Hello,

We build production equipment for solar module factories and want to add a solar module laminator. It bonds glass, EVA film, cells and backing under heat and vacuum. We plan to sell 60 a year.

The modules are 2,384 x 1,134 mm, weigh 30 kg and lie glass down. The recipe has three steps of up to 10 minutes each: evacuate, heat and press; cure; cool under pressure. We need 65 finished modules an hour. Heating must reach 160 °C, within 2.5 K across a module. The air must be below 100 Pa before pressing, and pressing must reach 90 kPa, evenly.

The usual factory bay leaves 47 m of length, 5.6 m of width and 4.1 m of height. The floor takes 200 t under the dry machine. Our loading and unloading handlers reach any height up to 3 m. The unloader takes modules singly, so a finished batch must be able to wait at the exit.

Main cabinet, oil heaters, chiller and vacuum pumps stand apart, along one long side. Oil and water lines end in DN50 PN16 flanges, pump lines in ISO-K DN100. Supply is 380 V, three-phase.

The machine runs day and night. EVA gives off acetic acid and peroxide fumes and leaves sticky crumbs. Rollers and other wearing parts must come out without parting the line. Openings must keep the distances of ISO 13857, and raised standing places need guard rails 1.1 m high.

Build cost should stay under 1.3 million euros. We are heavy steel fabricators with a long portal mill. We have no foundry, and our gun drill takes no workpiece over 6 m.

Please send us a design.

Regards

**Design reasoning**

**What the brief asks of the layout**

1. **Three chambers in line.** One chamber for all three steps would have to heat and cool tonnes of steel every cycle and would hold a batch for 30 minutes. With one chamber a step, a batch leaves about every 11 minutes: 600 s of recipe, 20 s for the lids, 31 s to move the batches and about 15 s of stacking pauses, 666 s in all.

2. **Two decks of seven modules.** 65 an hour x 666 s means 12 modules a cycle, and a little over. Fourteen in one row, at a pitch of 1,190, measure 16.6 m. With the 2.3 m that each station needs beyond its batch, three stations take 57 m, and the bay has 47. Two decks of seven make a batch 8,274 long and stations of 10,560. The pass lines lie at 1,000 and 2,800, within the handlers' reach.

**Holding vacuum over nine metres**

3. **Ribbed platens.** When a chamber is pumped out, 0.1 MPa bends platen and lid between the clamp frame's long sides, 2,850 apart.
   - A solid platen that bows 0.7 mm would be about 190 thick and weigh 39 t. Six would exceed the 200 t alone.
   - Ours is a 50 plate on a 15 backing, with six ribs 25 x 450 underneath. The busiest rib carries 1,378 of length: 138 N/mm x 2,850² / 8 = 140 kN m, or about 72 MPa and 0.64 mm. The channels soften the plate, so we reckon with 0.9, to be tested.

4. **Milled channels.** At 9 m the platen is too long for the gun drill. Twelve coils of 25 x 20 are milled from below instead, and the backing is welded over them. The coils run in parallel between two galleries, so that no module gets only spent oil. Hot and cold platens are one part.

5. **Room to grow.** From 20 to 180 °C a platen lengthens by 9,000 x 12e-6 x 160 = 17 mm. It slides on calcium silicate pads. Two shoulder bolts locate it, one in a hole and one in a slot.

6. **Lid and diaphragm.** A silicone sheet 4 thick presses the modules when air enters above it. A rigid press plate would follow neither glass tolerances nor cell strings. The lid is a 30 plate under HEB 220 ribs and one hollow rib, which is also the air manifold. An end rib takes 1,304 of length: about 153 MPa in S355, where an air groove thins the plate. At some 47,000 cycles a year, the fatigue life of lid and platen welds has still to be worked out.

7. **Lift.** Four cylinders of 63 bore at 100 bar give 4 x 31 = 125 kN for a lid of about 89 kN. A flow divider keeps them together, counterbalance valves hold the lid, and lock screws secure it for service.

**Moving sticky modules**

8. **Cloth drawn by chains.** PTFE-coated cloth sheds EVA, but would also creep on a friction drive. Two 16B chains pull it by a draw bar instead. The loop has 860 links, and a cycle moves it by half, 10,922 mm in 29 s. The bar so always stops at an end, outside the clamp frame. A second cloth round the lid keeps EVA off the diaphragm, and brushes sweep crumbs into loose trays.

9. **Waiting at the exit.** Rollers carry the modules into a rack of seven shelves, which rises 60 for each and sinks again to unload at the pass line. Four fans a deck cool them there.

**Access and guarding**

10. **Sideways service.** Rollers leave sideways, between the rails that carry the side panels. On the rear the door rail hangs 300 higher than on the front, which leaves 690 for drums of 416. Oil, water and pump lines lie in notches between a fixed bulkhead and the lift-off panel over it, so the panels come off with the machine piped.

11. **Openings.** Modules pass a tunnel 20 high with lips 75 deep. The draw bar's sweep stays 129 behind its mouth at that level; ISO 13857 asks 120.

**Making it**

- **Frames, beds, infeed, outfeed:** sawn hollow and H sections, drilled in jigs, welded, then painted. With no foundry and a cost limit, stock steel beats castings and stainless.
- **Platens, lid plates, clamp frames:** S355 and S235 plate and bar, welded and stress relieved. The sealing faces are milled after this welding, which so cannot warp them.
- **Doors, panels, trays:** laser-cut and folded DC01, powder coated. They need no press tools at this volume.
- **Pipes:** seamless tube, bent so that few joints can leak.
- **Shafts, flanges, bolts:** turned. Guide shoes are milled from bronze, because they slide on the steel columns.
- **Bought:** cylinders, power packs, gearmotors, drum motors, rollers, chains, cloths, valves, gauges, ball screw jacks, fans, seals, sensors and controls.

**Assembly**

1. Weld and paint each station frame with both beds.
2. Lay the pads, skate in the platens, weld on their pipes, fit valves and probes.
3. Fit cylinders, rollers, draw bar, cloth and chains.
4. Build each lid with diaphragm, clamp frame, drums and release cloth; lower it onto the rods; screw on the guide shoes.
5. Set the stations in line and weld them together; add end guards, infeed and outfeed.
6. Add walkways and ladders, connect the lines, hang the panels.

**Check against the brief**

- **Output:** met by calculation, 14 x 3,600 / 666 = 75 an hour with 10-minute steps. The stacking pauses are an allowance.
- **Module size:** met; 313 is free at each end of the batch inside the clamp frame.
- **Length, width, height:** met, at 42.6, 5.03 and 3.70 m over take-up screws, stop buttons, stanchions and hoods.
- **Mass:** 178 t dry by estimate, against 200; to be weighed.
- **160 °C:** to be tested with the customer's oil heaters; the platens have room to grow up to 180 °C. **Within 2.5 K:** to be tested.
- **100 Pa and an even 90 kPa:** to be tested. Outside air can give about 100 kPa.
- **Flanges and supply:** met; DN50 PN16, ISO-K100, all at the rear; 380 V.
- **Batch waiting at the exit:** met, seven shelves a deck.
- **Wearing parts:** met for the infeed's drums, of which one lifts out and one slides out at the end. Open for the lower deck's rollers and drums, which leave sideways (at the body's ends with an end guard off): the longest needs 3,330 behind the rear skin, where the bay leaves 5,600 - 2,516 - 1,825 = 1,259. The buyer must say whether the floor beyond can stay clear there, and also at the front of the outfeed, whose rollers leave that way and need 3,194. Missed for some lower rollers of the upper deck: welded walkway posts stand in their way out, so the railing needs removable bays there. That deck's upper rollers and its drums must leave through such bays too; to be tested. Over a rail of 1,100 they would have only 328 under the door rail, and the drums need 416. At the exit the landings and the new rail on their inner edge must unbolt as well: they stand 3,340 apart, and the upper end guard behind them, 3,525 wide, has to come off for the last lower roller. A diaphragm needs its lid lifted off the clamp frame. At an estimated 5,000 cycles it lasts about 39 days of non-stop work, which is the main service burden.
- **ISO 13857:** met at the tunnels into the body, 129 against 120. Missed at the outfeed, whose end is open 165 high over its waist tie and 640 high under it, and whose sides are open for about 500 next to the body: rollers and rack are within reach, and need guards or light curtains. The infeed's belts and drums have no guards either: they need fixed sheets beside and under them, screwed on so that the drums still come out. Missed under the side sills: through the gap of 70 an arm reaches chains 470 in, where 850 is asked, so sheets must close it to 20. The fans' guards leave gaps of 22, only 26 before the blades, and need finer ones.
- **Guard rails 1.1 m:** missed. The rail stands 991 over the tread. Baluster gaps of 284, toe boards of 70 and ladder steps of 326 are also coarse. Posts and rail must rise by 109, with a knee rail halfway up, toe boards of 100 and eight ladder steps of 1,954 / 8 = 244. Beside the infeed, and for the 500 between outfeed and body, the walkway's inner edge has no rail at all, and needs the same one.
- **Build cost:** not costed against the 1.3 million euros, which must be done before release. Stock sections, one platen for hot and cold, equal parts on both decks and bought drives serve it. Nor is the volume shown: 60 a year put 360 platens and 360 lids on the portal mill, whose hours must be summed first.
- **Other weak spots:** the draw bar clears the platen by only 2.3 once it sags, and the wear of chains and tracks must be reckoned against that. The bare steel in the chambers must be watched for attack by acetic acid, and needs a resistant coating, still to be chosen. A leak in an inner platen weld would be hard to reach, so each platen must be leak tested before it goes in.

I have yet to draw these changes into the model below. I won't release it before the guards at infeed, outfeed, sills and fans are in, and the new railing with its bays, landings and ladders.

design.py (build123d, millimetres) builds the pieces and their assembly, and ends with product, the parts list, where each made piece names the folder of its shop programs. Its other words: bodies: what moves as one, the first standing still; joins: how the copies of a body hold; joints: a tree, each at 0 in the pose drawn; stops: copies that meet at the end of a range; couples: gears, screws, belts and cables; cables: drawn only; order: each copy with the way it comes from, and how far; show: about six seconds of the product at work; carries: the load of its use; yearly: how many are made in a year; spec: the ratings, loads, sizes and flows of such a product; drives: what moves each axis; tools: tool points with their payload. Part 1 of 6:

FILE: design.py
"""Double-deck three-chamber solar module laminator.

x runs across the line, y along it from the body's exit end, z up. Modules travel toward -y: infeed belt,
laminating chamber, curing chamber, cooling chamber, stacking outfeed. Heights are those of the lower deck.
"""
import math

from build123d import *


# ---- The line
BODY_W, BODY_H = 3650, 3600
DOOR_PITCH, DOORS = 720, 44
BODY_L = DOOR_PITCH * DOORS
STATIONS, DECKS, SIDES = ("cooling", "curing", "laminating"), ("lower", "upper"), (1, -1)
STATION_L = BODY_L / len(STATIONS)
DECK_RISE, PASS_Z = 1800, 1000
BAY = 1245  # pitch of feet, roof ties and lid ribs
SKIN_X = BODY_W / 2
EDGE_BREAK = 0.3  # ground at 45 degrees on the cut edges that a hand meets; they are drawn sharp

# ---- Station frame
FRAME_X = SKIN_X - 50  # outer face of sills and columns
COLUMN, COLUMN_WEB, COLUMN_FLANGE = 140, 7, 12  # H section
COLUMN_X, BED_X = FRAME_X - COLUMN / 2, FRAME_X - COLUMN
LIFT_Y = 2.5 * BAY  # outer columns and lift cylinders
COLUMN_YS = (-LIFT_Y, 0, LIFT_Y)
FOOT_H, SILL = 70, 140
SILL_TOP = FOOT_H + SILL
END_FOOT_Y = STATION_L / 2 - 70
FOOT_YS = [-4430 + k * BAY for k in range(8)]
EXTRA_FOOT_YS = [1170, 3620]
REAR_FOOT_YS = [FOOT_YS[1] + k * LIFT_Y for k in range(len(COLUMN_YS))]  # under the columns
ROOF_H, ROOF_BEAM_W = 60, 160
ROOF_Z = BODY_H - ROOF_H
ROOF_TIE_YS = [(k - 3.5) * BAY for k in range(8)]
DECK_BEAM_H, WALK_Z = 200, 1950  # the walkways' underside is level with the deck beams' top
CORNER_W, CORNER_T, HEADER_H = 80, 30, 465
STOP_BUTTON_ZS, WAIST_BUTTON_Y = (1150, 3000), 200
LEAD_HOLE = 16
SLING_D = 40
MACHINE_FOOT_THREAD, FOOT_THREAD, SENSOR_THREAD = 30, 16, 18
BUTTON_SCREW_D, BUTTON_SCREWS, BUTTON_SCREW_L, BUTTON_LEAD, BUTTON_SLEEVE = 5, 65, 7, 8, 56

# ---- End guards
GUARD_T, GUARD_W, GUARD_FOLD, GUARD_RIM, WINDOWS, PANE_T, PANE_LAP = 3, 3525, 30, 60, 3, 4, 20
SLOT_H, SLOT_LIP, SLOT_Z = 20, 75, PASS_Z - 4  # ISO 13857: what moves stays 120 behind the mouth of a slot of 20
GUARD_FROM, GUARD_JOINT = 20, 1720
END_GUARDS = {  # the height of the edge at a deck's slot, and of the far edge
    "Lower bed guard": (SLOT_Z, GUARD_FROM), "Lower lid guard": (SLOT_Z + SLOT_H, GUARD_JOINT - 2),
    "Upper bed guard": (SLOT_Z + DECK_RISE, GUARD_JOINT + 2), "Upper lid guard": (SLOT_Z + SLOT_H + DECK_RISE, BODY_H - HEADER_H)}
GUARD_EAR, GUARD_EAR_IN, GUARD_SCREW_D = 30, 55, 6
GUARD_SCREW_ZS = [z for edges in END_GUARDS.values() for z in (max(min(edges), FOOT_H) + GUARD_EAR_IN, max(edges) - GUARD_EAR_IN)]
CORNER_X = SKIN_X - CORNER_W / 2
GRIP_L, CABLE_NOTCH = 84, 12

# ---- Side panels
SHEET, KICK_SHEET, PANEL_DEPTH, SEAM = 1.5, 2, 25, 4
ROW_RISE = 1860  # from the lower deck's panels to the upper deck's
KICK_BOTTOMS, KICK_TOP = {"lower": 80, "upper": 135}, 768
DOOR_BOTTOM, DOOR_TOP = 832, 1732
WAIST, DOOR_Z = SKIN_X - FRAME_X, (DOOR_BOTTOM + DOOR_TOP) / 2
PULL_L, PULL_W = 110, 36
DOOR_PULL_IN, KICK_PULL_IN, KICK_PULL_Z = 52, 285, 698
DOOR_RAIL_H, KICK_RAIL_H, RAIL_DEPTH, RAIL_T = 120, 100, 45, 3
HOOK_ANGLE, HOOK_HOLE, HOOK_L, HOOK_LIFT = 30, 17, 12, 16  # doors and panels lift off along this slope
DRAIN_W = 5
CHEVRON_W, CHEVRON_H, CHEVRON_STEP, VENT_W, VENT_PITCH = 185, 560, 23, 4, 20
REAR_PANELS = 3  # to a station and row
REAR_PITCH = STATION_L / REAR_PANELS
REAR_RAIL_UP = 300  # the rear doors hang higher: drums of 416 leave through the 690 under their rail
FIELD_PANEL_W, BULKHEAD_BOTTOM, LINE_Z = 880, 100, 450  # the lines come in level with the lower deck's ports
BULKHEAD_TOP = LINE_Z - SEAM / 2
PORT_PANEL_W, PORT_PANEL_Y = REAR_PITCH - FIELD_PANEL_W, FIELD_PANEL_W / 2
LINE_HOLE, LINE_PLAY, UPPER_LINE_YS, MAINS_HOLE, MAINS_Y = 120, 10, (-790, -620, 550), 60, -125
SWITCH_W, SWITCH_L, SWITCH_GAP, SWITCH_SCREW_D, SWITCH_LEAD_Y = 40, 66, 5, 6, 1200
REAR_SWITCH_YS = [(k + 0.5) * STATION_L + y for k in range(len(STATIONS)) for y in (-3480, 360, 3480)]
SWITCH_ROWS = {  # the side, and a place behind each of its doors or panels, clear of the columns
    "Door switches": (1, range(DOOR_PITCH // 2, BODY_L, DOOR_PITCH)), "Kick switches": (1, range(DOOR_PITCH + 120, BODY_L, 2 * DOOR_PITCH)),
    "Rear switches": (-1, REAR_SWITCH_YS), "Port switches": (-1, REAR_SWITCH_YS + [(k + 0.5) * STATION_L - PORT_PANEL_W / 2 for k in range(len(STATIONS))])}

# ---- Bed and platen
BED_BEAM_W, BED_BEAM_H, BED_BEAM_L, BED_TOP = 100, 300, 9800, 905
BED_IN_X, LIFT_X = BED_X - BED_BEAM_W, BED_X - BED_BEAM_W / 2
BED_Z, BED_SLING_Y = BED_TOP - BED_BEAM_H / 2, 2 * BAY
CROSS_BEAM, CROSS_BEAM_WEB, CROSS_BEAM_FLANGE = 260, 10, 17.5  # HEB 260
CROSS_BEAM_YS = (-3625, -1160, 1160, 3625)
PAD_W, PAD_L, PAD_LIP = 300, 2800, 15
RIB_YS = [(k - 2.5) * BAY for k in range(6)]
PLATEN_W, PLATEN_L, PLATEN_T, BACKING_T = 2900, 9000, 50, 15
PLATEN_Z = PASS_Z - PLATEN_T
BACKING_W, BACKING_L, BACKING_Z = 2960, 8960, PLATEN_Z - BACKING_T
PLATEN_BOLT_D, PLATEN_BOLT_PITCH, PLATEN_THREAD_L, BOLT_END_L, BOLT_RELIEF_D, BOLT_RELIEF_L = 24, 2, 34, 30, 21, 4
SHOULDER_D, BOLT_HEAD_D, BOLT_HEAD_T, BOLT_HEX, BOLT_HEX_H, HEAD_PLAY = 32, 53, 16, 36, 20, 4
SHOULDER_L = PLATEN_Z - BED_TOP + CROSS_BEAM_FLANGE + HEAD_PLAY
PLATEN_BOLT_HOLE, GROWTH = 34, 8  # the second bolt moves 4 along its slot as the platen warms to 180 C
HOIST_X, HOIST_D, HOIST_THREAD_L = 900, 24, 40
CHANNEL_W, CHANNEL_DEPTH, CHANNEL_PITCH, CHANNEL_BEND = 25, 20, 145, 40
COILS, PASSES, TURN_X, RETURN_X = 12, 5, 1120, 1000  # the coils resist far more than the galleries: their flows are alike within 4%
COIL_YS = [end * (PASSES * k + (PASSES + 1) / 2) * CHANNEL_PITCH for end in SIDES for k in range(COILS // 2)]
LANDS = [(k + 0.5) * CHANNEL_PITCH for k in range(PASSES * COILS // 2)]  # between the channels, from the middle outward
WELD_SLOT_YS, PLATEN_RIB_YS, PLATEN_BOLT_YS = ([end * LANDS[k] for end in SIDES for k in lands] for lands in (range(0, len(LANDS), 2), (4, 14, 22), (7,)))
BOLT_BESIDE_WEB = CROSS_BEAM_YS[2] - PLATEN_BOLT_YS[0]
PLATEN_RIB_T, PLATEN_RIB_H, PLATEN_RIB_END_H, PLATEN_RIB_X, PLATEN_RIB_KNEE = 25, 450, 200, 1440, 800
LAGGING_T, JACKET_T, JACKET_PLAY = 60, 100, 2  # the play all round a rib takes the rolled plate's tolerance
SUCTION_D, SUCTION_PITCH, SUCTIONS, GROOVE = 20, 300, 29, 6
OIL_X, VACUUM_X = 1220, PLATEN_W / 2 - 60  # the galleries under each long edge
GALLERY_L, GALLERY_W, GALLERY_DEPTH, GALLERY_CORNER = 8800, 80, 32, 20
GROOVE_PITCH, GROOVE_DEPTH = 10, 8
WELD_SLOT, WELD_SLOT_L, WELD_SLOT_X, WELD_HOLE = 16, 960, 580, 90
LEDGE_W, LEDGE_H, TRACK_W, TRACK_H, RAMP_L, RAMP_H = 60, 38, 10, 42, 60, 15
NOSE_L, NOSE_H = 8, 3  # the lead-in across each end of the face
SUPPLY_Y, RETURN_Y, VACUUM_Y = -250, -450, 330
OIL_PIPE_D, OIL_PIPE_Z, OIL_BEND, PORT_X, OIL_FLANGE_T = 60.3, LINE_Z, 120, 1560, 20
CROSS_PIPE_D, CROSS_SOCKET, CROSS_PIPE_Z, CROSS_BEND = 76.1, 76.5, 655, 150
PIPE_WALL, OIL_BORE = 4, 52
OIL_FLANGE_D, OIL_FACE_D, OIL_FACE_H, OIL_BOLT_CIRCLE, OIL_BOLT_HOLE, OIL_SOCKET = 165, 102, 2, 125, 18, 60.7  # EN 1092-1, DN50 PN16
PROBE_YS, PROBE_THREAD, PROBE_THREAD_L, PROBE_WELL, PROBE_WELL_L = (-LANDS[26], LANDS[9], LANDS[26]), 12, 14, 6.2, 42

# ---- Vacuum fittings
ISO_D, ISO_T, ISO_RECESS, ISO_RECESS_DEPTH, ISO_NECK, ISO_BORE, ISO_WEB = 130, 12, 102, 4.5, 108, 99, 3.9  # ISO-K100
ISO_NECK_L, CLAW_GROOVE, CLAW_GROOVE_DEPTH = 40, (ISO_D - 15, ISO_D - 5), 2
ISO_F_D, ISO_F_CIRCLE, ISO_F_HOLES, CLAW_SCREW_D, CLAW_SCREW_L, CLAW_ANGLES = 165, 145, 8, 8, 35, (45, 135)  # ISO-F100
DROP_Z, VALVE_ARM = 560, 108
VALVE_Z = DROP_Z - ISO_WEB - VALVE_ARM
BYPASS_X, BYPASS_Y = 74, 110
DROP_PORT_Z, DROP_FLATS, DROP_FLAT_L = 770, 120, 64
G114, G1, G38, G14 = 41.9, 33.2, 16.7, 13.2  # pipe threads
G114_PITCH, G114_L, G114_CORE, G114_CORE_L, G14_PITCH = 2.309, 18, 39.5, 22, 1.337
BLOCK, BLOCK_L, BLOCK_X, BLOCK_Y, BLOCK_BORE, VALVE_PORT_D = 80, 330, 1540, 1270, 30.5, 28
AIR_VALVE_AT, GAUGE_AT, VACUUM_VALVE_AT = 55, 165, 275  # along the block; a valve sweeps a radius of 92 as it is screwed in
GAUGE_L, STAND_OFF_UP, STAND_OFF_L = 88, 70, 150
PILOT_H, PILOT_PORTS = 50, 24
MAIN_PILOT, SMALL_PILOT = (Plane((x, -y, z), (1, 0, 0), (0, -1, 0)).location for x, y, z in ((176, 62.5, 0), (0, 40, 132)))

# ---- Lid
CLOTH_W, RELEASE_W, CLOTH_T = 2700, 2740, 0.25  # the chamber seal crosses one thin edge at a time
CLAMP_BAR_W, CLAMP_HEEL, CHAMBER_H, DIAPHRAGM_T = 50, 10, 30, 4  # a bar's width on the platen, and past its edge
LID_W, LID_L = PLATEN_W + 2 * CLAMP_HEEL, PLATEN_L + 2 * CLAMP_HEEL
CLAMP_BAR_Z = PASS_Z + 2 * CLOTH_T
LID_Z = CLAMP_BAR_Z + CHAMBER_H
LID_T, LID_RIM, AIR_GROOVE_DEPTH, AIR_GROOVE_IN = 30, 25, 3, 85
LID_PORTS, MANIFOLD_Y, MANIFOLD_WALL, MANIFOLD_HOLE = 9, RIB_YS[3], 12, 26  # 9 grooves of 48 mm2 lead to the ports from both sides: the room is empty in 6 s
LID_PIPE_D, LID_PIPE_WALL, LID_PIPE_SOCKET, LID_PIPE_UP, LID_PIPE_BEND, LID_PIPE_L = 33.7, 2.6, 34, 160, 70, 200
GRIP_W, GRIP_H, GRIP_IN = 8, 0.6, 13  # a rib inside the seal squeezes the diaphragm 15%: it holds 9 N/mm against a pull of 3
RIB_H, RIB_WEB, RIB_FLANGE = 220, 9.5, 16  # HEB 220
LID_TOP = LID_Z + LID_T
RIB_TOP = LID_TOP + RIB_H
LID_CORD, LID_GROOVE_W, LID_GROOVE_DEPTH, SEAL_CORNER = 10, 12, 8, 40  # squeezed 20%
CHAMBER_CORD, BAR_GROOVE_W, BAR_GROOVE_DEPTH, BAR_BEVEL = 16, 21, 11.5, 5  # squeezed 25% on the platen, 28% on the cloths
LID_SIDE_X, LID_SIDE_T, LID_SIDE_END = 1400, 25, 4860
LIFT_BEAM_T, LIFT_BEAM_X, ROD_THREAD = 25, BED_X - 8, 24
ROD_COLLAR_D, ROD_NECK_D, ROD_SLOT_W, ROD_SLOT_L = 58, 28, 36, 50  # at 180 C the lid has grown 7 along each slot
SHOE_Z = RIB_TOP + LIFT_BEAM_T + 0.5
SHOE_T, SHOE_W, SHOE_BACK, SHOE_JAW, SHOE_CORNER, SHOE_RELIEF, GUIDE_PLAY = 25, 190, 30, 16, 20, 14, 3
# Rib and cord turn a bar about its heel with 9 x 48 + 1.5 x 35 = 485 N mm/mm: 9.7 kN on each screw, which is tightened to 25 kN.
CLAMP_PITCH, CLAMP_SCREW_IN, CLAMP_SCREW_D, CLAMP_SCREW_L, CLAMP_THREAD_L, CLAMP_HOLE = 300, 15, 10, 45, 16, 14
CLAMP_XS, CLAMP_YS = ([(k + 0.5) * CLAMP_PITCH for k in range(-half, half)] for half in (5, 15))
CLAMP_SCREWS = ([(side * (LID_W / 2 - CLAMP_SCREW_IN), y) for side in SIDES for y in CLAMP_YS]
                + [(x, end * (LID_L / 2 - CLAMP_SCREW_IN)) for end in SIDES for x in CLAMP_XS])
COVER_L, COVER_GAP, ARM_W = 8880, 12, 320
STROKE, CYLINDER_BORE, CYLINDER_ROD, CYLINDER_D, CYLINDER_L, CYLINDER_BASE, PISTON_L = 200, 63, 35, 78, 345, 28, 50
CYLINDER_THREAD, CYLINDER_PORT_ZS, CYLINDER_BOSS, LIFT_BAR, SPARE_STROKE, OIL_WAY = 30, (24, 284), 45, 100, 10, 8
SENSOR_Y, SENSOR_L = 40, 53
SENSOR_ZS = (SHOE_Z + SHOE_T / 2, SHOE_Z + SHOE_T / 2 + STROKE)
LOCK_D, LOCK_THREAD, LOCK_PITCH, LOCK_TURNS, LOCK_HEAD_D, LOCK_HEAD_T = 30, 36, 3, 11, 50, 12
LOCK_TRAVEL, LOCK_THREAD_L, LOCK_RELIEF_D, LOCK_RELIEF_L = LOCK_TURNS * LOCK_PITCH, 58, 31.5, 5
LOCK_SPARE_TURNS = math.ceil((LOCK_THREAD_L - LOCK_TRAVEL) / LOCK_PITCH)
LOCK_L, LOCK_Y, LOCK_Z = COLUMN + LOCK_TRAVEL - 1, -40, RIB_TOP + STROKE - 20

# ---- Belts and brushes
# A transport belt runs half its loop, 10922, a cycle; its draw bar then stands at an end. It starts 0.97 s, or 362, ahead of the one
# that feeds it, so that the batch advances just one station.
BELT_SPEED, CHAIN_LINKS = 375, 860
ROLL_D, ROLL_BORE, ROLL_HALF = 153.4, 139, 1450  # a turn moves the cloth as far as the chains
ROLL_Y, ROLL_LOW_Y, ROLL_LOW_Z = 5145, 5000, 410
ROLL_Z = PASS_Z - ROLL_D / 2
LOOP_Z, LOOP_LEAN = (ROLL_Z + ROLL_LOW_Z) / 2, math.degrees(math.atan2(ROLL_Y - ROLL_LOW_Y, ROLL_Z - ROLL_LOW_Z))
CHAIN_PITCH, CHAIN_ROLLER, CHAIN_W, CHAIN_H, CHAIN_X = 25.4, 15.9, 36, 21, 1490  # ISO 606 16B-1, as wide as its pins
TEETH, TOOTH_W, HUB_D, HUB_X = 19, 16, 133, 1508
CHAIN_BACK = (HUB_D + CHAIN_H + CHAIN_ROLLER) / 2  # from a sprocket's axis to the outside of the chain's rollers
RETURN_RAIL_T, RETURN_RAIL_L, RETURN_LIP_H, RETURN_WEB_H, HANGER_W, HANGER_LAP = 4, 7800, 28, 60, 100, 38
CHEEK_T, CHEEK_END, CHEEK_LOW_END, CHEEK_TOP = 20, 5250, 5140, 105
CHEEK_X = BED_IN_X - CHEEK_T
AXLE_D, AXLE_FLATS, SLOT_PLAY, NECK_PLAY, AXLE_FLOAT = 50, 42, 0.4, 0.5, 6  # the float takes the weldment's tolerance
KEEPER_H, KEEPER_L = 5, 20
SLOT_TOP = AXLE_FLATS / 2 + SLOT_PLAY + KEEPER_H + 2
JOURNAL_D, GEAR_COLLAR_D, GEAR_BORE, SEAT_PLAY = 40, 45, 35, 0.02
KEY_W, KEY_H, KEY_L, KEY_DEPTH = 10, 8, 90, 5  # DIN 6885
BEARING_BOLTS, BEARING_BOLT_D, GEAR_BOLTS, GEAR_BOLT_D, GEAR_BOLT_HOLE = 144, 14, 152, 12, 13.5
GEAR_HUB_FROM, GEAR_HUB_TO = 61, 201  # the hollow shaft, from the gearmotor's flange
KEY_X = -BED_IN_X - (GEAR_HUB_FROM + GEAR_HUB_TO) / 2
END_SCREW_D, END_THREAD_L = 12, 28
INSERT_FROM, INSERT_TO = 2, 51.2  # the bearing's inner ring, from its housing's back
SPIGOT_D, SPIGOT_L, COLLAR_L, SPROCKET_BORE = ROLL_BORE - 0.4, 20, 10, AXLE_D + 0.1
DRUM_D, DRUM_HALF, DRUM_Y, DRUM_FLANGE = 400, 1370, 4730, 8
DRUM_Z = CLAMP_BAR_Z + DRUM_D / 2
BRUSH_D, BRUSH_AXLE, BRUSH_FLATS, BRUSH_ANGLE, BRUSH_DROP = 210, 30, 24, 45, 20  # the draw bar passes through the bristles, clear of the core
BRUSH_REACH = DRUM_D / 2 + CLOTH_T + BRUSH_D / 2
TOP_BRUSH_Y = DRUM_Y + BRUSH_REACH * math.sin(math.radians(BRUSH_ANGLE))
TOP_BRUSH_Z = DRUM_Z + BRUSH_REACH * math.cos(math.radians(BRUSH_ANGLE))
LOW_BRUSH_Z = ROLL_LOW_Z - ROLL_D / 2 - CLOTH_T - BRUSH_D / 2
CRUMB_L, CRUMB_W, CRUMB_H = 3100, 200, 40  # the trays under the brushes
TOP_CRUMB_Y, TOP_CRUMB_Z, LOW_CRUMB_Z = DRUM_Y + 310, DRUM_Z + 60, LOW_BRUSH_Z - BRUSH_D / 2 - CRUMB_H - 8
TAKE_UP_D, TAKE_UP_L, CHAIN_TAKE_UP_L = 16, 200, 150  # the infeed's take-up is 1.6% of its centres, the chains' more than a pair of links
PLUNGER_D, PLUNGER_PITCH, PLUNGER_L, PLUNGER_OUT = 24, 1.5, 90, 25  # two of 1.7 kN: the release belt sags 90, clear of lift beams and seal; on a hot lid it slides on the cladding
DRAW_BAR_D, DRAW_SCREW_D, DRAW_THREAD_L, LUG_T, SPLICE_L, SPLICE_SPRINGS = 50, 12, 30, 8, 200, 10  # the bar bears 280 MPa at the drive's peak torque
DRAW_BAR_LIFT, HEM_L = 5, 100  # it clears the platen by 2.3 when it has sagged 2.2 and the chains have settled 0.5
DRAW_BAR_X, DRAW_BAR_OUT = CHAIN_X - CHAIN_W / 2 - LUG_T, (ROLL_D + DRAW_BAR_D) / 2 + CLOTH_T + DRAW_BAR_LIFT
MODULE_L, MODULE_W, MODULE_T, MODULE_PITCH, MODULE_KG, BATCH = 2384, 1134, 5, 1190, 30, 7
EYE_AT = (64, ROLL_D / 2 + CLOTH_T + MODULE_T / 2)  # from the upper tail roller

# ---- Hydraulics and field boxes
PACK_YS, PACK_BOLTS, PACK_BOLT_D = {"lower": -1330, "upper": 3880}, 1000, 10
DIVIDER_Y, DIVIDER_BOLTS, FOOT_BOLT_D = 1800, 300, 10
REGULATOR_H, SOLENOID_L = 50, 213
DIVIDER_SCREWS = [(0, end * DIVIDER_BOLTS / 2) for end in SIDES]
SOLENOID_Z = 134 + REGULATOR_H
FIELD_W, FIELD_H, FIELD_DEPTH, FIELD_T, FIELD_X, FIELD_Y = 600, 400, 128, 2, 1660, -PORT_PANEL_W / 2
FIELD_Z, COVER_SCREW_D, COVER_SCREW_L, COVER_PILOT = SILL_TOP + FIELD_H / 2, 4.8, 9.5, 3.8
SOCKET_W, SOCKET_L, SOCKET_DOWN, SOCKET_OUT, EARTH_AT = 82, 120, 110, 58, (-240, -150)
RAIL_DEVICES = {"Breaker": (36, 85, 70), "Power supply": (40, 125, 110), "Safety relay": (22.5, 100, 110), "Bus station": (160, 100, 68), "Terminal row": (230, 60, 45)}
ENTRY_WAYS, ENTRY_ROWS, ENTRY_PITCH, ENTRY_L, ENTRY_W = 24, 3, 20, 500, 70
TRAY_W, TRAY_H, TRAY_T, TRAY_Z = 120, 60, 3, 1750
POWER_D, SIGNAL_D, AIR_D, WIRE_D, MAIN_TUBE_D, LIFT_TUBE_D, HOSE_D = 8, 5, 6, 3, 16, 12, 32
CHASE_X, OVER_Z = -1720, 1930  # leads rise and fall behind the rear panels, and cross into the tray at this height
AIR_UNIT_Y, AIR_UNIT_H = -DIVIDER_Y - DIVIDER_BOLTS / 2, 200

# ---- Walkways and ladders
WALK_IN_X, WALK_X, TREAD_T, TOE_H, KERB_H = 1828, 2476, 4, 70, 40
TREAD_Z, TREAD_BEND, TREAD_DRAIN_PITCH = WALK_Z + TREAD_T, 8, 1000
WALK_START, WALK_SECTIONS = -35, 4
WALK_L = (BODY_L - 2 * WALK_START) / WALK_SECTIONS
HANDRAIL, HANDRAIL_Z = 40, 2945
STANCHION_T, STANCHION_W = 15, 40
STANCHION_PITCH = 2100
STANCHION_YS = [50 + STANCHION_PITCH * k for k in range(16)]
WALK_END, STEP_L = BODY_L - WALK_START, 500  # over this length the front walkway steps in toward the infeed
INFEED_STANCHION_YS = [WALK_END + STEP_L + 25 + STANCHION_PITCH * k for k in range(4)] + [39580]
BALUSTER, BALUSTER_BEND, BALUSTER_ZS, BAY_GAPS = 16, 30, (55, 965), 7
BALUSTER_PITCH = STANCHION_PITCH / BAY_GAPS
BALUSTER_IN = TREAD_T + BALUSTER / 2
BALUSTER_STEPS = {"Bay balusters": (1, 1, 1, 1), "Post balusters": (2, 1, 1, 1), "Bridge balusters": (1, 2, 1, 1), "Landing balusters": (1, 1, 1), "Infeed balusters": (1, 1)}
LANDING_Y, LANDING_X = -1575, 1670
LANDING_L = WALK_START - LANDING_Y
HANDRAIL_SECTIONS = 3
HANDRAIL_L = (LANDING_L + WALK_SECTIONS * WALK_L) / HANDRAIL_SECTIONS
LADDER_T, LADDER_IN, LADDER_BAR, LADDER_RUN, STEPS, RUNG = 20, HANDRAIL / 2, 32, 520, 6, 30
LADDER_STEPS = [(LADDER_BAR / 2 + LADDER_RUN * (1 - k / STEPS), TREAD_Z * k / STEPS - RUNG / 2) for k in range(1, STEPS + 1)]

# ---- Infeed
INFEED_X, LEG = 1500, 100
LEG_YS = [32100] + [33650 + 2045 * k for k in range(4)]
INFEED_FROM, INFEED_TO = BODY_L + 40, LEG_YS[-1] + LEG / 2
INFEED_FEET = [(0, y - LEG_YS[0]) for y in LEG_YS]
INFEED_DRUM_D, HEAD_DRUM_Y, TAIL_DRUM_Y = 164, 31895, 40295  # the batch is 8274 long
INFEED_Y, INFEED_SPAN = (HEAD_DRUM_Y + TAIL_DRUM_Y) / 2, TAIL_DRUM_Y - HEAD_DRUM_Y
INFEED_DRUM_Z = PASS_Z - INFEED_DRUM_D / 2
INFEED_BELT_T, INFEED_BUTTON_Y = 1, LEG_YS[-1] - 150
INFEED_RAIL_T, INFEED_RAIL_H, INFEED_RAIL_END, SLIDER_T, TIE = 20, 120, 100, 8, 80
INFEED_RAIL_X = INFEED_X - LEG - INFEED_RAIL_T
SLACK, TAIL_END = 50, 130  # the tail drum's slot, from where it stands with the belt stretched 0.3%
INFEED_EYE_Y, INFEED_EYE_Z = TAIL_DRUM_Y - 60, PASS_Z + INFEED_BELT_T + MODULE_T / 2
LEG_FROM, LEG_TO = FOOT_H + LEG, INFEED_DRUM_Z + INFEED_RAIL_H / 2 + DECK_RISE
INFEED_STEP = FRAME_X - INFEED_X  # the front walkway steps in by this beside the infeed

# ---- Outfeed
OUT_X, OUT_FRONT, OUT_REAR, POST, TIE_WALL, TAPPED_WALL = 1540, -2085, -540, 80, 4, 6
OUT_Y, OUT_L = (OUT_FRONT + OUT_REAR) / 2, OUT_REAR - OUT_FRONT
POST_X, POST_YS = OUT_X - POST / 2, (OUT_FRONT + POST / 2, -1340, OUT_REAR - POST / 2)
OUT_BASE_Z, OUT_BASE_H, OUT_WAIST_Z, OUT_TOP = 100, 100, 890, 1770
POST_FROM, POST_TO = OUT_BASE_Z + OUT_BASE_H, OUT_TOP - POST
STACK_GAP = DECK_RISE + OUT_BASE_Z - OUT_TOP
STACK_BASE_D, STACK_BASE_H, STACK_STEM_D, STACK_PIN_D, STACK_PIN_L, STACK_PIN_LEAD = 60, 40, 36, 13, 12, 2
FAN_XS, FAN_Z, FAN_D, FAN_PLATE, FAN_SCREW_X = [(k - 1.5) * 645 for k in range(4)], 1345, 350, 420, 180
FAN_BAR_H, FAN_BAR_T, FAN_BAR_UP, FAN_SCREW_D = 60, 40, 210, 6
FAN_RING_L, FAN_BUTTON_X = 138, 1400
STRUT_XS, STRUT_L = (-180, 620), OUT_TOP - FAN_Z - FAN_BAR_UP - FAN_BAR_H / 2
MOTOR_GUARD_X, MOTOR_GUARD_H, SENSOR_COVER_X, SENSOR_COVER_T = 1080, 240, 1290, 40
ROLLER_PITCH, ROLLER_D, RING_D, RING_W, RING_PITCH, RINGS = 255, 50, 80, 30, 340, 8
ROLLER_YS = [-1940 + k * ROLLER_PITCH for k in range(8)]
ROLLER_Z = PASS_Z + CLOTH_T - RING_D / 2
ROLLER_RAIL_W, ROLLER_RAIL_H, ROLLER_RAIL_T, ROLLER_RAIL_END, RAIL_BOLT_Z, RAIL_BOLT_D = 60, 160, 3, -40, 868, 6
ROLLER_AXLE_X, AXLE_SCREW_D, AXLE_SCREW_L = OUT_X + ROLLER_RAIL_W - ROLLER_RAIL_T, 10, 20
AXLE_SCREW_HOLE = 12  # ISO 273 coarse
OUTLET_BAR, OUTLET_T, OUTLET_Y, OUTLET_TOP = 60, 8, -50, 1260
OUTLET_Z = SLOT_Z + SLOT_H + GUARD_T
SMALL_PITCH, SMALL_ROLLER, SMALL_W, SMALL_H, SMALL_TEETH, SMALL_TOOTH, SMALL_HUB = 12.7, 8.5, 14, 12, 14, 7, 45  # 08B-1
LINE_CHAIN_X, DROP_CHAIN_X = 1558, 1580
MOTOR_Z, MOTOR_X, MOTOR_BOLTS, MOTOR_BOLT_D, MOTOR_BOLT_HOLE, MOTOR_PLATE_W, MOTOR_PLATE_T = ROLLER_Z - 253.5, 1526, 84, 8, 9, 155, 10
CHAIN_GUARD_W, CHAIN_GUARD_H, CHAIN_GUARD_DEPTH = 150, PASS_Z - ROLLER_RAIL_H - MOTOR_Z, 52
SCREEN_H, SCREEN_PULL_IN = 730, 45
SKIRT_FROM, SKIRT_TO, SKIRT_BOTTOM, SKIRT_TOP, SKIRT_PULL_Y, SKIRT_PULL_Z = -1850, -600, 155, 835, 420, 790
MAGNET_H, TAB_W, TAB_L, TAB_HOLE, TAB_HOLE_UP = 120, 16, 14, 20, 6
OUTFEED_SWITCH_ZS = (650, 1510)
SKIRT_Y = (SKIRT_FROM + SKIRT_TO) / 2
STACK_Y = ROLLER_YS[3] + ROLLER_PITCH / 2
SHELF_PITCH, SHELF_BAR, COMB_T, COMB_HALF, COMB_Z = 60, 25, 10, 1410, 965
COMB_TOP = COMB_Z + BATCH * SHELF_PITCH + 40
STACK_RANGE = (-(BATCH - 1) * SHELF_PITCH, 40)
JACK_X, JACK_Z, JACK_BOLTS, LINK_UP, LINK_OFF = 1400, 300, (140, 90), 60, 40
JACK_SCREW, JACK_LEAD, JACK_RATIO, JACK_SCREW_HOLE, BUSH_D = 32, 20, 6, 36, 26
JACK_BEAM_W, JACK_BEAM_WALL, MODULE_SENSOR_Y = 160, 10, 20
SENSOR_POST_W, SENSOR_POST_T, SENSOR_POST_TOP = 50, 8, 865  # the lens is 100 from a module on the rollers, 150 from one in the rack
NUT_NOSE, NUT_PITCH, NUT_L, YOKE_T = 48, 1.5, 70, 15
FORK_AT, FORK_CLEAR, FORK_PRONG, FORK_REACH = (POST_X - JACK_X, POST_YS[1] - STACK_Y), 10, 35, 20
LINER_T, LINER_L, LINER_PLAY, LINER_HOLE, LINER_SCREW_D = 12, 125, 1, 18, 8  # a liner is set to its post within 5 either way
LINER_SCREWS = [(-80, y) for y in (-50, 50)]  # from the post's axis
HOOD_W, HOOD_L, HOOD_H, HOOD_X, HOOD_Y = 400, 280, 128, 1300, -1110


# ======== Features and stock sections
CUT = Mode.SUBTRACT
LEAD_IN, COARSE = 1, {5: 0.8, 6: 1, 8: 1.25, 10: 1.5, 12: 1.75, 14: 2, 16: 2, 20: 2.5, 24: 3, 30: 3.5}
ALONG_X, ALONG_Y, UPRIGHT = Plane.YZ, Plane.XZ, Plane.XY


def span(size, middle=0):
    return middle - size / 2, middle + size / 2


def pair(apart):
    return [(x, 0) for x in span(apart)]


def block(xs, ys, zs, mode=Mode.ADD):
    """A box between two values on each axis."""
    with Locations(tuple(sum(ends) / 2 for ends in (xs, ys, zs))):
        Box(*(abs(b - a) for a, b in (xs, ys, zs)), mode=mode)


def axis_ends(*place):
    return [Vector(*(v[k] if isinstance(v, tuple) else v for v in place)) for k in (0, 1)]


def rod(d, x, y, z, mode=Mode.ADD):
    """A cylinder along the one axis that is given as (from, to)."""
    start, end = axis_ends(x, y, z)
    with Locations(Plane((start + end) / 2, z_dir=end - start)):
        Cylinder(d / 2, (end - start).length, mode=mode)


def drill(d, x, y, z):
    rod(d, x, y, z, CUT)


def tap(d, x, y, z):
    """A thread at its major diameter, with a lead-in at the end named first."""
    mouth, end = axis_ends(x, y, z)
    drill(d, x, y, z)
    with Locations(Plane(mouth, z_dir=end - mouth)):
        Cone(d / 2 + LEAD_IN, d / 2 - LEAD_IN, 2 * LEAD_IN, align=(Align.CENTER, Align.CENTER, Align.MIN), mode=CUT)


def hexagon(flats, start, end, plane=UPRIGHT, at=(0, 0), mode=Mode.ADD):
    with BuildSketch(plane.offset(start)) as outline:
        with Locations(at):
            RegularPolygon(flats / 2, 6, major_radius=False)
    extrude(outline.sketch, end - start, mode=mode)


def several(piece, places):
    with BuildPart() as pieces:
        with Locations(*places):
            add(piece)
    return pieces.part


def box_tube(plane, width, height, wall, length):
    with BuildPart() as tube:
        with BuildSketch(plane):
            RectangleRounded(width, height, 2 * wall)
            RectangleRounded(width - 2 * wall, height - 2 * wall, wall, mode=CUT)
        extrude(amount=length / 2, both=True)
    return tube.part


def rolled_beam(plane, width, height, web, flange, length):
    with BuildPart() as beam:
        with BuildSketch(plane):
            Rectangle(web, height)
            with GridLocations(0, height - flange, 1, 2):
                Rectangle(width, flange)
        extrude(amount=length / 2, both=True)
    return beam.part


def rolled_channel(plane, width, height, wall, length):
    """Its back lies on the plane's x axis."""
    with BuildPart() as channel:
        with BuildSketch(plane):
            Rectangle(width, height, align=(Align.CENTER, Align.MIN))
            with Locations((0, wall)):
                Rectangle(width - 2 * wall, height, align=(Align.CENTER, Align.MIN), mode=CUT)
        extrude(amount=length / 2, both=True)
    return channel.part


def folded(middle_line, thick, radius=None):
    """Section of a sheet bent at right angles; the usual inside radius is one thickness."""
    with BuildSketch() as section:
        with BuildLine():
            FilletPolyline(*middle_line, radius=(radius or thick) + thick / 2)
        trace(line_width=thick)
    return section.sketch


def pan(width, height, depth, thick, drains=0):
    """A sheet with its face on z = 0 and four flanges folded back."""
    with BuildPart() as sheet:
        for plane, across, along in ((Plane.XZ, width, height), (Plane.YZ, height, width)):
            edge = (across - thick) / 2
            with BuildSketch(plane):
                add(folded([(-edge, -depth), (-edge, -thick / 2), (edge, -thick / 2), (edge, -depth)], thick))
            extrude(amount=along / 2 - 2 * thick, both=True)
        if drains:  # slots that part the long folds and let the wash run out before coating
            with GridLocations(width / (drains + 1), height, drains, 2):
                Box(DRAIN_W, 6 * thick, 6 * thick, mode=CUT)
    return sheet.part


def bent(corners, radius, section):
    with BuildPart() as stock:
        with BuildLine() as path:
            FilletPolyline(*corners, radius=radius)
        with BuildSketch(Plane(corners[0], z_dir=Vector(corners[1]) - Vector(corners[0]))):
            add(section)
        sweep(path=path.wire())
    return stock.part


def bent_pipe(corners, radius, d, wall):
    with BuildSketch() as section:
        Circle(d / 2)
        Circle(d / 2 - wall, mode=CUT)
    return bent(corners, radius, section.sketch)


def loop_band(plane, length, height, radius, thick, width, mode=Mode.ADD):
    """A closed band round wheels of one radius, on centres length by height apart."""
    with BuildSketch(plane) as band:
        for r, how in ((radius + thick, Mode.ADD), (radius, CUT)):
            if height:
                RectangleRounded(length + 2 * r, height + 2 * r, r, mode=how)
            else:
                SlotCenterToCenter(length, 2 * r, mode=how)
    extrude(band.sketch, width / 2, both=True, mode=mode)


def sprocket_teeth(x, pitch, roller, teeth, width):
    """The tooth gaps of ISO 606: a seat for the roller between two curved flanks."""
    pitch_r, seat_r, flank_r = pitch / 2 / math.sin(math.pi / teeth), 0.505 * roller, 0.12 * roller * (teeth + 2)
    half_seat = math.radians(70 - 45 / teeth)
    with BuildSketch(mode=Mode.PRIVATE) as gap:
        with BuildLine():
            flanks = [JernArc((-seat_r * math.cos(half_seat), side * seat_r * math.sin(half_seat)), (math.sin(half_seat), side * math.cos(half_seat)),
                              flank_r, side * math.degrees(0.75 * roller / flank_r)) for side in SIDES]
            ThreePointArc(flanks[0] @ 0, (-seat_r, 0), flanks[1] @ 0)
            Line(flanks[0] @ 1, flanks[1] @ 1)
        make_face()
    with BuildSketch(ALONG_X.offset(x)) as wheel:
        Circle(pitch_r + 0.35 * roller)
        with PolarLocations(pitch_r, teeth):
            add(gap.sketch, mode=CUT)
    extrude(wheel.sketch, width / 2, both=True)


# ======== Station frame
def levelling_foot(base, height, flats, thread, stud):
    with BuildPart() as foot:
        rod(base, 0, 0, (-height, -0.45 * height))
        chamfer(foot.edges().group_by(Axis.Z)[-1], base / 10)
        hexagon(flats, -0.45 * height, 0)
        rod(thread, 0, 0, (0, stud))
    return foot.part


def make_machine_foot():
    """Its lock nut carries the sill on a wide round plate."""
    with BuildPart() as foot:
        add(levelling_foot(120, FOOT_H, 55, MACHINE_FOOT_THREAD, 60))
        rod(110, 0, 0, (-14, 0))
    return foot.part


def make_infeed_foot():
    """The five under one sill are drawn as one piece"""
    return several(levelling_foot(80, FOOT_H, 24, FOOT_THREAD, 40), INFEED_FEET)


def make_outfeed_foot():
    return levelling_foot(80, OUT_BASE_Z, 24, FOOT_THREAD, 40)


def make_sill():
    with BuildPart() as sill:
        add(box_tube(ALONG_Y, SILL, SILL, 10, STATION_L))
        for y in (-END_FOOT_Y, REAR_FOOT_YS[1], *FOOT_YS, *EXTRA_FOOT_YS, END_FOOT_Y):
            drill(MACHINE_FOOT_THREAD, 0, y, (-SILL / 2, 0))
        for pack_y in PACK_YS.values():  # for a power pack
            for y in span(PACK_BOLTS, pack_y):
                drill(PACK_BOLT_D, 0, y, (0, SILL / 2))
    return sill.part


def make_column():
    """Stands on z = 0; the flange at -x carries the beds and guides the lids"""
    height, inner, outer = ROOF_Z - SILL_TOP, (-COLUMN / 2, 0), (0, COLUMN / 2)
    with BuildPart() as column:
        add(rolled_beam(Plane((0, 0, height / 2), x_dir=(0, 1, 0)), COLUMN, COLUMN, COLUMN_WEB, COLUMN_FLANGE, height))
        for level in (-SILL_TOP, DECK_RISE - SILL_TOP):
            for z in SENSOR_ZS:  # M18 x 1 for the lid sensors
                drill(SENSOR_THREAD, inner, SENSOR_Y, level + z)
            drill(LOCK_D + 0.5, inner, LOCK_Y, level + LOCK_Z)
            drill(LOCK_THREAD, outer, LOCK_Y, level + LOCK_Z)  # M36 x 3
    return column.part


def make_deck_beam():
    return box_tube(ALONG_Y, SKIN_X - FRAME_X, DECK_BEAM_H, 5, STATION_L)


def make_roof_beam():
    return box_tube(ALONG_Y, ROOF_BEAM_W, ROOF_H, 4, STATION_L)


def make_roof_tie():
    return box_tube(ALONG_X, 120, ROOF_H, 6, 2 * BED_X)


def corner_post(face):
    """Its outer face, toward -y or +y, is tapped for the end guards."""
    with BuildPart() as post:
        add(box_tube(UPRIGHT.offset((BODY_H - FOOT_H) / 2), CORNER_W, CORNER_T, TIE_WALL, BODY_H - FOOT_H))
        for z in GUARD_SCREW_ZS:
            drill(GUARD_SCREW_D, 0, (0, face * CORNER_T), z - FOOT_H)
    return post.part


def make_front_corner_post():
    return corner_post(-1)


def make_rear_corner_post():
    with BuildPart() as post:
        add(corner_post(1))
        for z in STOP_BUTTON_ZS:  # for a stop button's screws and cable
            for screw_z in span(BUTTON_SCREWS, z - FOOT_H):
                drill(BUTTON_SCREW_D, 0, (0, CORNER_T), screw_z)
            drill(BUTTON_LEAD, 0, span(CORNER_T), z - FOOT_H)
    return post.part


def make_end_header():
    return pan(BODY_W - 2 * CORNER_W, HEADER_H, CORNER_T, KICK_SHEET, drains=3)


# ======== End guards
def guard_windows(kind):
    """Width, height and middles of a guard's windows; the guard that the cables cross has them above these."""
    low, high = sorted(END_GUARDS[kind])
    low = OVER_Z + GUARD_RIM if low < OVER_Z < high else low
    pitch = (GUARD_W - GUARD_RIM) / WINDOWS
    return pitch - GUARD_RIM, high - low - 2 * GUARD_RIM, [((k - (WINDOWS - 1) / 2) * pitch, (low + high) / 2) for k in range(WINDOWS)]


def end_guard(kind):
    """Its back, on z = 0, lies on the corner posts, and y is the height. The long lips of two guards make the tunnel that the modules pass."""
    mid, (lip, far) = GUARD_T / 2, END_GUARDS[kind]
    inward, (low, high) = math.copysign(mid, far - lip), sorted(END_GUARDS[kind])
    width, height, windows = guard_windows(kind)
    with BuildPart() as guard:
        with BuildSketch(ALONG_X):
            add(folded([(lip + inward, SLOT_LIP), (lip + inward, mid), (far - inward, mid), (far - inward, GUARD_FOLD)], GUARD_T))
        extrude(amount=GUARD_W / 2, both=True)
        with BuildSketch():  # ears
            with Locations(*[(side * CORNER_X, z) for side in SIDES for z in GUARD_SCREW_ZS if low < z < high]):
                Rectangle(2 * CORNER_X - GUARD_W, GUARD_EAR)
                SlotOverall(3 * GUARD_SCREW_D, GUARD_SCREW_D + 1, mode=CUT)
        extrude(amount=GUARD_T)
        with BuildSketch():
            with Locations(*windows):
                RectangleRounded(width, height, PANE_LAP)
            if low < OVER_Z < high:
                with Locations(*[(x, OVER_Z) for x in span(BODY_W - 2 * CORNER_W)]):
                    SlotOverall(2 * GRIP_L, CABLE_NOTCH)
        extrude(amount=GUARD_T, mode=CUT)
        with Locations((0, (low + high) / 2)):  # slots that part the long folds
            with GridLocations(GUARD_W / 4, high - low, 3, 2):
                Box(DRAIN_W, 6 * GUARD_T, 6 * GUARD_T, mode=CUT)
    return guard.part


def make_lower_bed_guard():
    return end_guard("Lower bed guard")


def make_lower_lid_guard():
    return end_guard("Lower lid guard")


def make_upper_bed_guard():
    return end_guard("Upper bed guard")


def make_upper_lid_guard():
    return end_guard("Upper lid guard")


def make_guard_panes():
    """The twelve of one end are drawn as one piece"""
    with BuildPart() as panes:
        with BuildSketch():
            for width, height, windows in map(guard_windows, END_GUARDS):
                with Locations(*windows):
                    Rectangle(width + 2 * PANE_LAP, height + 2 * PANE_LAP)
        extrude(amount=PANE_T)
    return panes.part


# ======== Side panels
def pull_rail(height, pitch, switch_rows, more_seams=()):
    """The black pocket behind a row of hand holes; the panels hook into its flanges at their seams"""
    seams = {y % STATION_L for y in range(0, BODY_L, pitch)} | {k * REAR_PITCH for k in range(REAR_PANELS + 1)} | set(more_seams)
    switch_ys = {side * (y % STATION_L - STATION_L / 2) for side, ys in map(SWITCH_ROWS.get, switch_rows) for y in ys}
    with BuildPart() as rail:
        add(rolled_channel(Plane.ZX, height, RAIL_DEPTH, RAIL_T, STATION_L))
        with BuildSketch():
            with Locations(*[(SKIN_X - PANEL_DEPTH + HOOK_L / 2 - FRAME_X, y - STATION_L / 2) for y in seams]):
                Circle(HOOK_HOLE / 2)
        extrude(amount=height / 2, both=True, mode=CUT)
        with BuildSketch(ALONG_X):  # for the guard switches and their lead, in any station and on either side
            with Locations(*[(y, 0) for y in switch_ys]):
                Circle(SWITCH_SCREW_D / 2)
            with GridLocations(STATION_L - 2 * SWITCH_LEAD_Y, 0, 2, 1):
                Circle(LEAD_HOLE / 2)
        extrude(amount=RAIL_T, mode=CUT)
    return rail.part


def make_waist_rail():
    """The doors stand on it; the gap under it lets the kick panels lift."""
    with BuildPart() as rail:
        add(box_tube(ALONG_Y, WAIST, WAIST, RAIL_T, STATION_L))
        for y in span(BUTTON_SCREWS, WAIST_BUTTON_Y):  # for a stop button's screws and cable
            drill(BUTTON_SCREW_D, (0, WAIST), y, 0)
        drill(BUTTON_LEAD, span(WAIST), WAIST_BUTTON_Y, 0)
    return rail.part


def make_door_pull_rail():
    return pull_rail(DOOR_RAIL_H, DOOR_PITCH, ("Door switches", "Rear switches"))


def make_kick_pull_rail():
    return pull_rail(KICK_RAIL_H, 2 * DOOR_PITCH, ("Kick switches", "Port switches"), span(REAR_PITCH - 2 * FIELD_PANEL_W, STATION_L / 2))


def guard_switches(places, reach, wall):
    """Each is screwed to a wall under z = 0, and senses the steel of the panel that stands so far before it"""
    with BuildPart() as switches:
        with Locations(*places):
            block(span(SWITCH_L), span(SWITCH_W), (0, reach - SWITCH_GAP))
            rod(SWITCH_SCREW_D, 0, 0, (-wall - 2, 0))
    return switches.part


def switch_row(kind):
    """The switches of a row of doors or panels, their chain of cables and its bush are drawn as one piece"""
    side, ys = SWITCH_ROWS[kind]
    with BuildPart() as row:
        add(guard_switches([(side * y, 0) for y in ys], WAIST - RAIL_T - KICK_SHEET, RAIL_T))
        rod(SIGNAL_D, (side * min(*ys, SWITCH_LEAD_Y), side * max(ys)), 0, SIGNAL_D)
        rod(LEAD_HOLE - 0.4, side * SWITCH_LEAD_Y, 0, (-2 * RAIL_T, 0))
        block(span(24, side * SWITCH_LEAD_Y), span(24), (0, 2 * SIGNAL_D))
    return row.part


def make_door_switches():
    return switch_row("Door switches")


def make_kick_switches():
    return switch_row("Kick switches")


def make_rear_switches():
    return switch_row("Rear switches")


def make_port_switches():
    return switch_row("Port switches")


def cut_windows(places, width, height, corner=0, thick=SHEET):
    with BuildSketch() as windows:
        with Locations(*places):
            if corner:
                RectangleRounded(width, height, corner)
            else:
                Rectangle(width, height)
    extrude(windows.sketch, -thick, mode=CUT)


def cut_chevrons(middles, pointing, height=CHEVRON_H):
    """Arrows of vent slots that point the way of the work."""
    rows = round(height / VENT_PITCH / 2)
    places = [(x + pointing * CHEVRON_STEP * (rows / 2 - abs(k)), k * VENT_PITCH) for x in middles for k in range(-rows, rows + 1)]
    cut_windows(places, CHEVRON_W, VENT_W)


def cut_hooks(width, top, bottom):
    """Notches for the rail in both side flanges, with slanted hooks that hang in its holes"""
    seat, tip = FRAME_X + RAIL_DEPTH - SKIN_X, top - HOOK_L * math.tan(math.radians(HOOK_ANGLE))
    with BuildSketch(ALONG_X) as notch:
        Polygon((bottom, -PANEL_DEPTH), (tip, -PANEL_DEPTH), (top, HOOK_L - PANEL_DEPTH), (top, seat), (bottom, seat), align=None)
    extrude(notch.sketch, width / 2, both=True, mode=CUT)

def door(pitch, chevrons, pointing, rail_up=0):
    with BuildPart() as panel:
        add(pan(pitch - SEAM, DOOR_TOP - DOOR_BOTTOM, PANEL_DEPTH, SHEET, drains=chevrons - 1))
        cut_chevrons([(k + 0.5) * pitch / chevrons - pitch / 2 - 30 * pointing for k in range(chevrons)], pointing)
        cut_windows([(x, rail_up) for x in span(pitch - 2 * DOOR_PULL_IN)], PULL_W, PULL_L, 4)
        cut_hooks(pitch, rail_up + DOOR_RAIL_H / 2, rail_up - DOOR_RAIL_H / 2 - HOOK_LIFT)
    return panel.part


def make_door():
    return door(DOOR_PITCH, 1, -1)


def make_rear_door():
    return door(REAR_PITCH, 5, 1, REAR_RAIL_UP)


def kick_panel(pitch, bottom):
    """A wide one is carried by two, and has hand holes for both."""
    middle, wide = (KICK_TOP + bottom) / 2, pitch > 2 * DOOR_PITCH
    rail_top = KICK_TOP - KICK_SHEET - middle
    with BuildPart() as panel:
        add(pan(pitch - SEAM, KICK_TOP - bottom, PANEL_DEPTH, KICK_SHEET, drains=3 * wide))
        cut_windows([(x, KICK_PULL_Z - middle) for k in ((1, 3) if wide else (1,)) for x in span(pitch - 2 * k * KICK_PULL_IN)], PULL_L, PULL_W, 4, KICK_SHEET)
        cut_hooks(pitch, rail_top - KICK_RAIL_H + RAIL_T, rail_top - KICK_RAIL_H - HOOK_LIFT)
        block(span(pitch), (rail_top - HOOK_LIFT, rail_top), (-PANEL_DEPTH, FRAME_X + RAIL_DEPTH - SKIN_X), CUT)
    return panel.part


def make_lower_kick_panel():
    return kick_panel(2 * DOOR_PITCH, KICK_BOTTOMS["lower"])


def make_upper_kick_panel():
    return kick_panel(2 * DOOR_PITCH, KICK_BOTTOMS["upper"])


def make_lower_rear_panel():
    return kick_panel(REAR_PITCH, KICK_BOTTOMS["lower"])


def make_upper_rear_panel():
    return kick_panel(REAR_PITCH, KICK_BOTTOMS["upper"])


def cut_line_notches(middle_z):
    """The port panel and the bulkhead each have one half of every line's opening"""
    openings = dict.fromkeys((SUPPLY_Y, RETURN_Y, VACUUM_Y, *UPPER_LINE_YS), LINE_HOLE) | {MAINS_Y: MAINS_HOLE}
    with BuildSketch() as notches:
        for y, d in openings.items():
            with Locations((PORT_PANEL_Y - y, LINE_Z - middle_z)):
                SlotCenterToCenter(2 * LINE_PLAY, d, rotation=90)
    extrude(notches.sketch, -WAIST, mode=CUT)


def make_lower_port_panel():
    with BuildPart() as panel:
        add(kick_panel(PORT_PANEL_W, BULKHEAD_TOP + SEAM))
        cut_line_notches((KICK_TOP + BULKHEAD_TOP + SEAM) / 2)
    return panel.part


def make_field_panel():
    return kick_panel(FIELD_PANEL_W, KICK_BOTTOMS["lower"])


def make_port_bulkhead():
    """With the port panel off, the flanged lines are laid into its notches: the lower deck's run straight to their ports, the upper deck's rise behind the skin"""
    with BuildPart() as bulkhead:
        add(pan(PORT_PANEL_W - SEAM, BULKHEAD_TOP - BULKHEAD_BOTTOM, WAIST, KICK_SHEET, drains=3))
        cut_line_notches((BULKHEAD_TOP + BULKHEAD_BOTTOM) / 2)
    return bulkhead.part


# ======== Bed and platen
def make_bed_beam():
    top = (0, BED_BEAM_H / 2)
    with BuildPart() as beam:
        add(box_tube(ALONG_Y, BED_BEAM_W, BED_BEAM_H, 10, BED_BEAM_L))
        for end in SIDES:
            drill(CYLINDER_THREAD, 0, end * LIFT_Y, top)  # M30 x 2 for a cylinder
            drill(SLING_D, span(BED_BEAM_W), end * BED_SLING_Y, BED_BEAM_H / 4)
        for y in span(DIVIDER_BOLTS, DIVIDER_Y):
            drill(FOOT_BOLT_D, 0, y, top)
    return beam.part


def make_cross_beam():
    """Carries weight only. Of the two inner beams one takes a platen bolt in its hole, the other in its slot."""
    with BuildPart() as beam:
        add(rolled_beam(ALONG_X, CROSS_BEAM, CROSS_BEAM, CROSS_BEAM_WEB, CROSS_BEAM_FLANGE, 2 * BED_IN_X))
        with BuildSketch():
            with Locations((0, -BOLT_BESIDE_WEB)):
                Circle(PLATEN_BOLT_HOLE / 2)
            with Locations((0, BOLT_BESIDE_WEB)):
                SlotCenterToCenter(2 * GROWTH, PLATEN_BOLT_HOLE, rotation=90)
        extrude(amount=CROSS_BEAM / 2, mode=CUT)
    return beam.part


def make_platen_bolt():
    """It only locates the platen: its shoulder is drawn tight there, and its head, on z = 0, stays clear of the cross beam's flange."""
    with BuildPart() as bolt:
        rod(PLATEN_BOLT_D, 0, 0, (-SHOULDER_L - BOLT_END_L, -SHOULDER_L - BOLT_RELIEF_L))
        chamfer(bolt.edges().group_by(Axis.Z)[0], 1.5)
        rod(BOLT_RELIEF_D, 0, 0, (-SHOULDER_L - BOLT_RELIEF_L, -SHOULDER_L))
        rod(SHOULDER_D, 0, 0, (-SHOULDER_L, 0))
        rod(BOLT_HEAD_D, 0, 0, (0, BOLT_HEAD_T))
        hexagon(BOLT_HEX, BOLT_HEAD_T, BOLT_HEAD_T + BOLT_HEX_H)
    return bolt.part


def make_platen_insulation():
    """A pad lies over each cross beam's flange, and the platen slides on it; the four are drawn as one piece"""
    top = BACKING_Z - BED_TOP
    with BuildPart() as pads:
        with Locations(*[(0, y) for y in CROSS_BEAM_YS]):
            block(span(PAD_L), span(PAD_W), (-PAD_LIP, top))
            block(span(PAD_L), span(CROSS_BEAM + 4), (-PAD_LIP, 0), CUT)
        for y in PLATEN_BOLT_YS:
            drill(PLATEN_BOLT_HOLE + 2 * GROWTH, 0, y, (0, top))
    return pads.part


COIL_RUN = [(x * (-1) ** k, (k - (PASSES - 1) / 2) * CHANNEL_PITCH) for k in range(PASSES)
            for x in (-TURN_X if k else -OIL_X, TURN_X if k < PASSES - 1 else OIL_X)]
RETURN_GALLERY = (-RETURN_X - GALLERY_W / 2, OIL_X + GALLERY_W / 2)
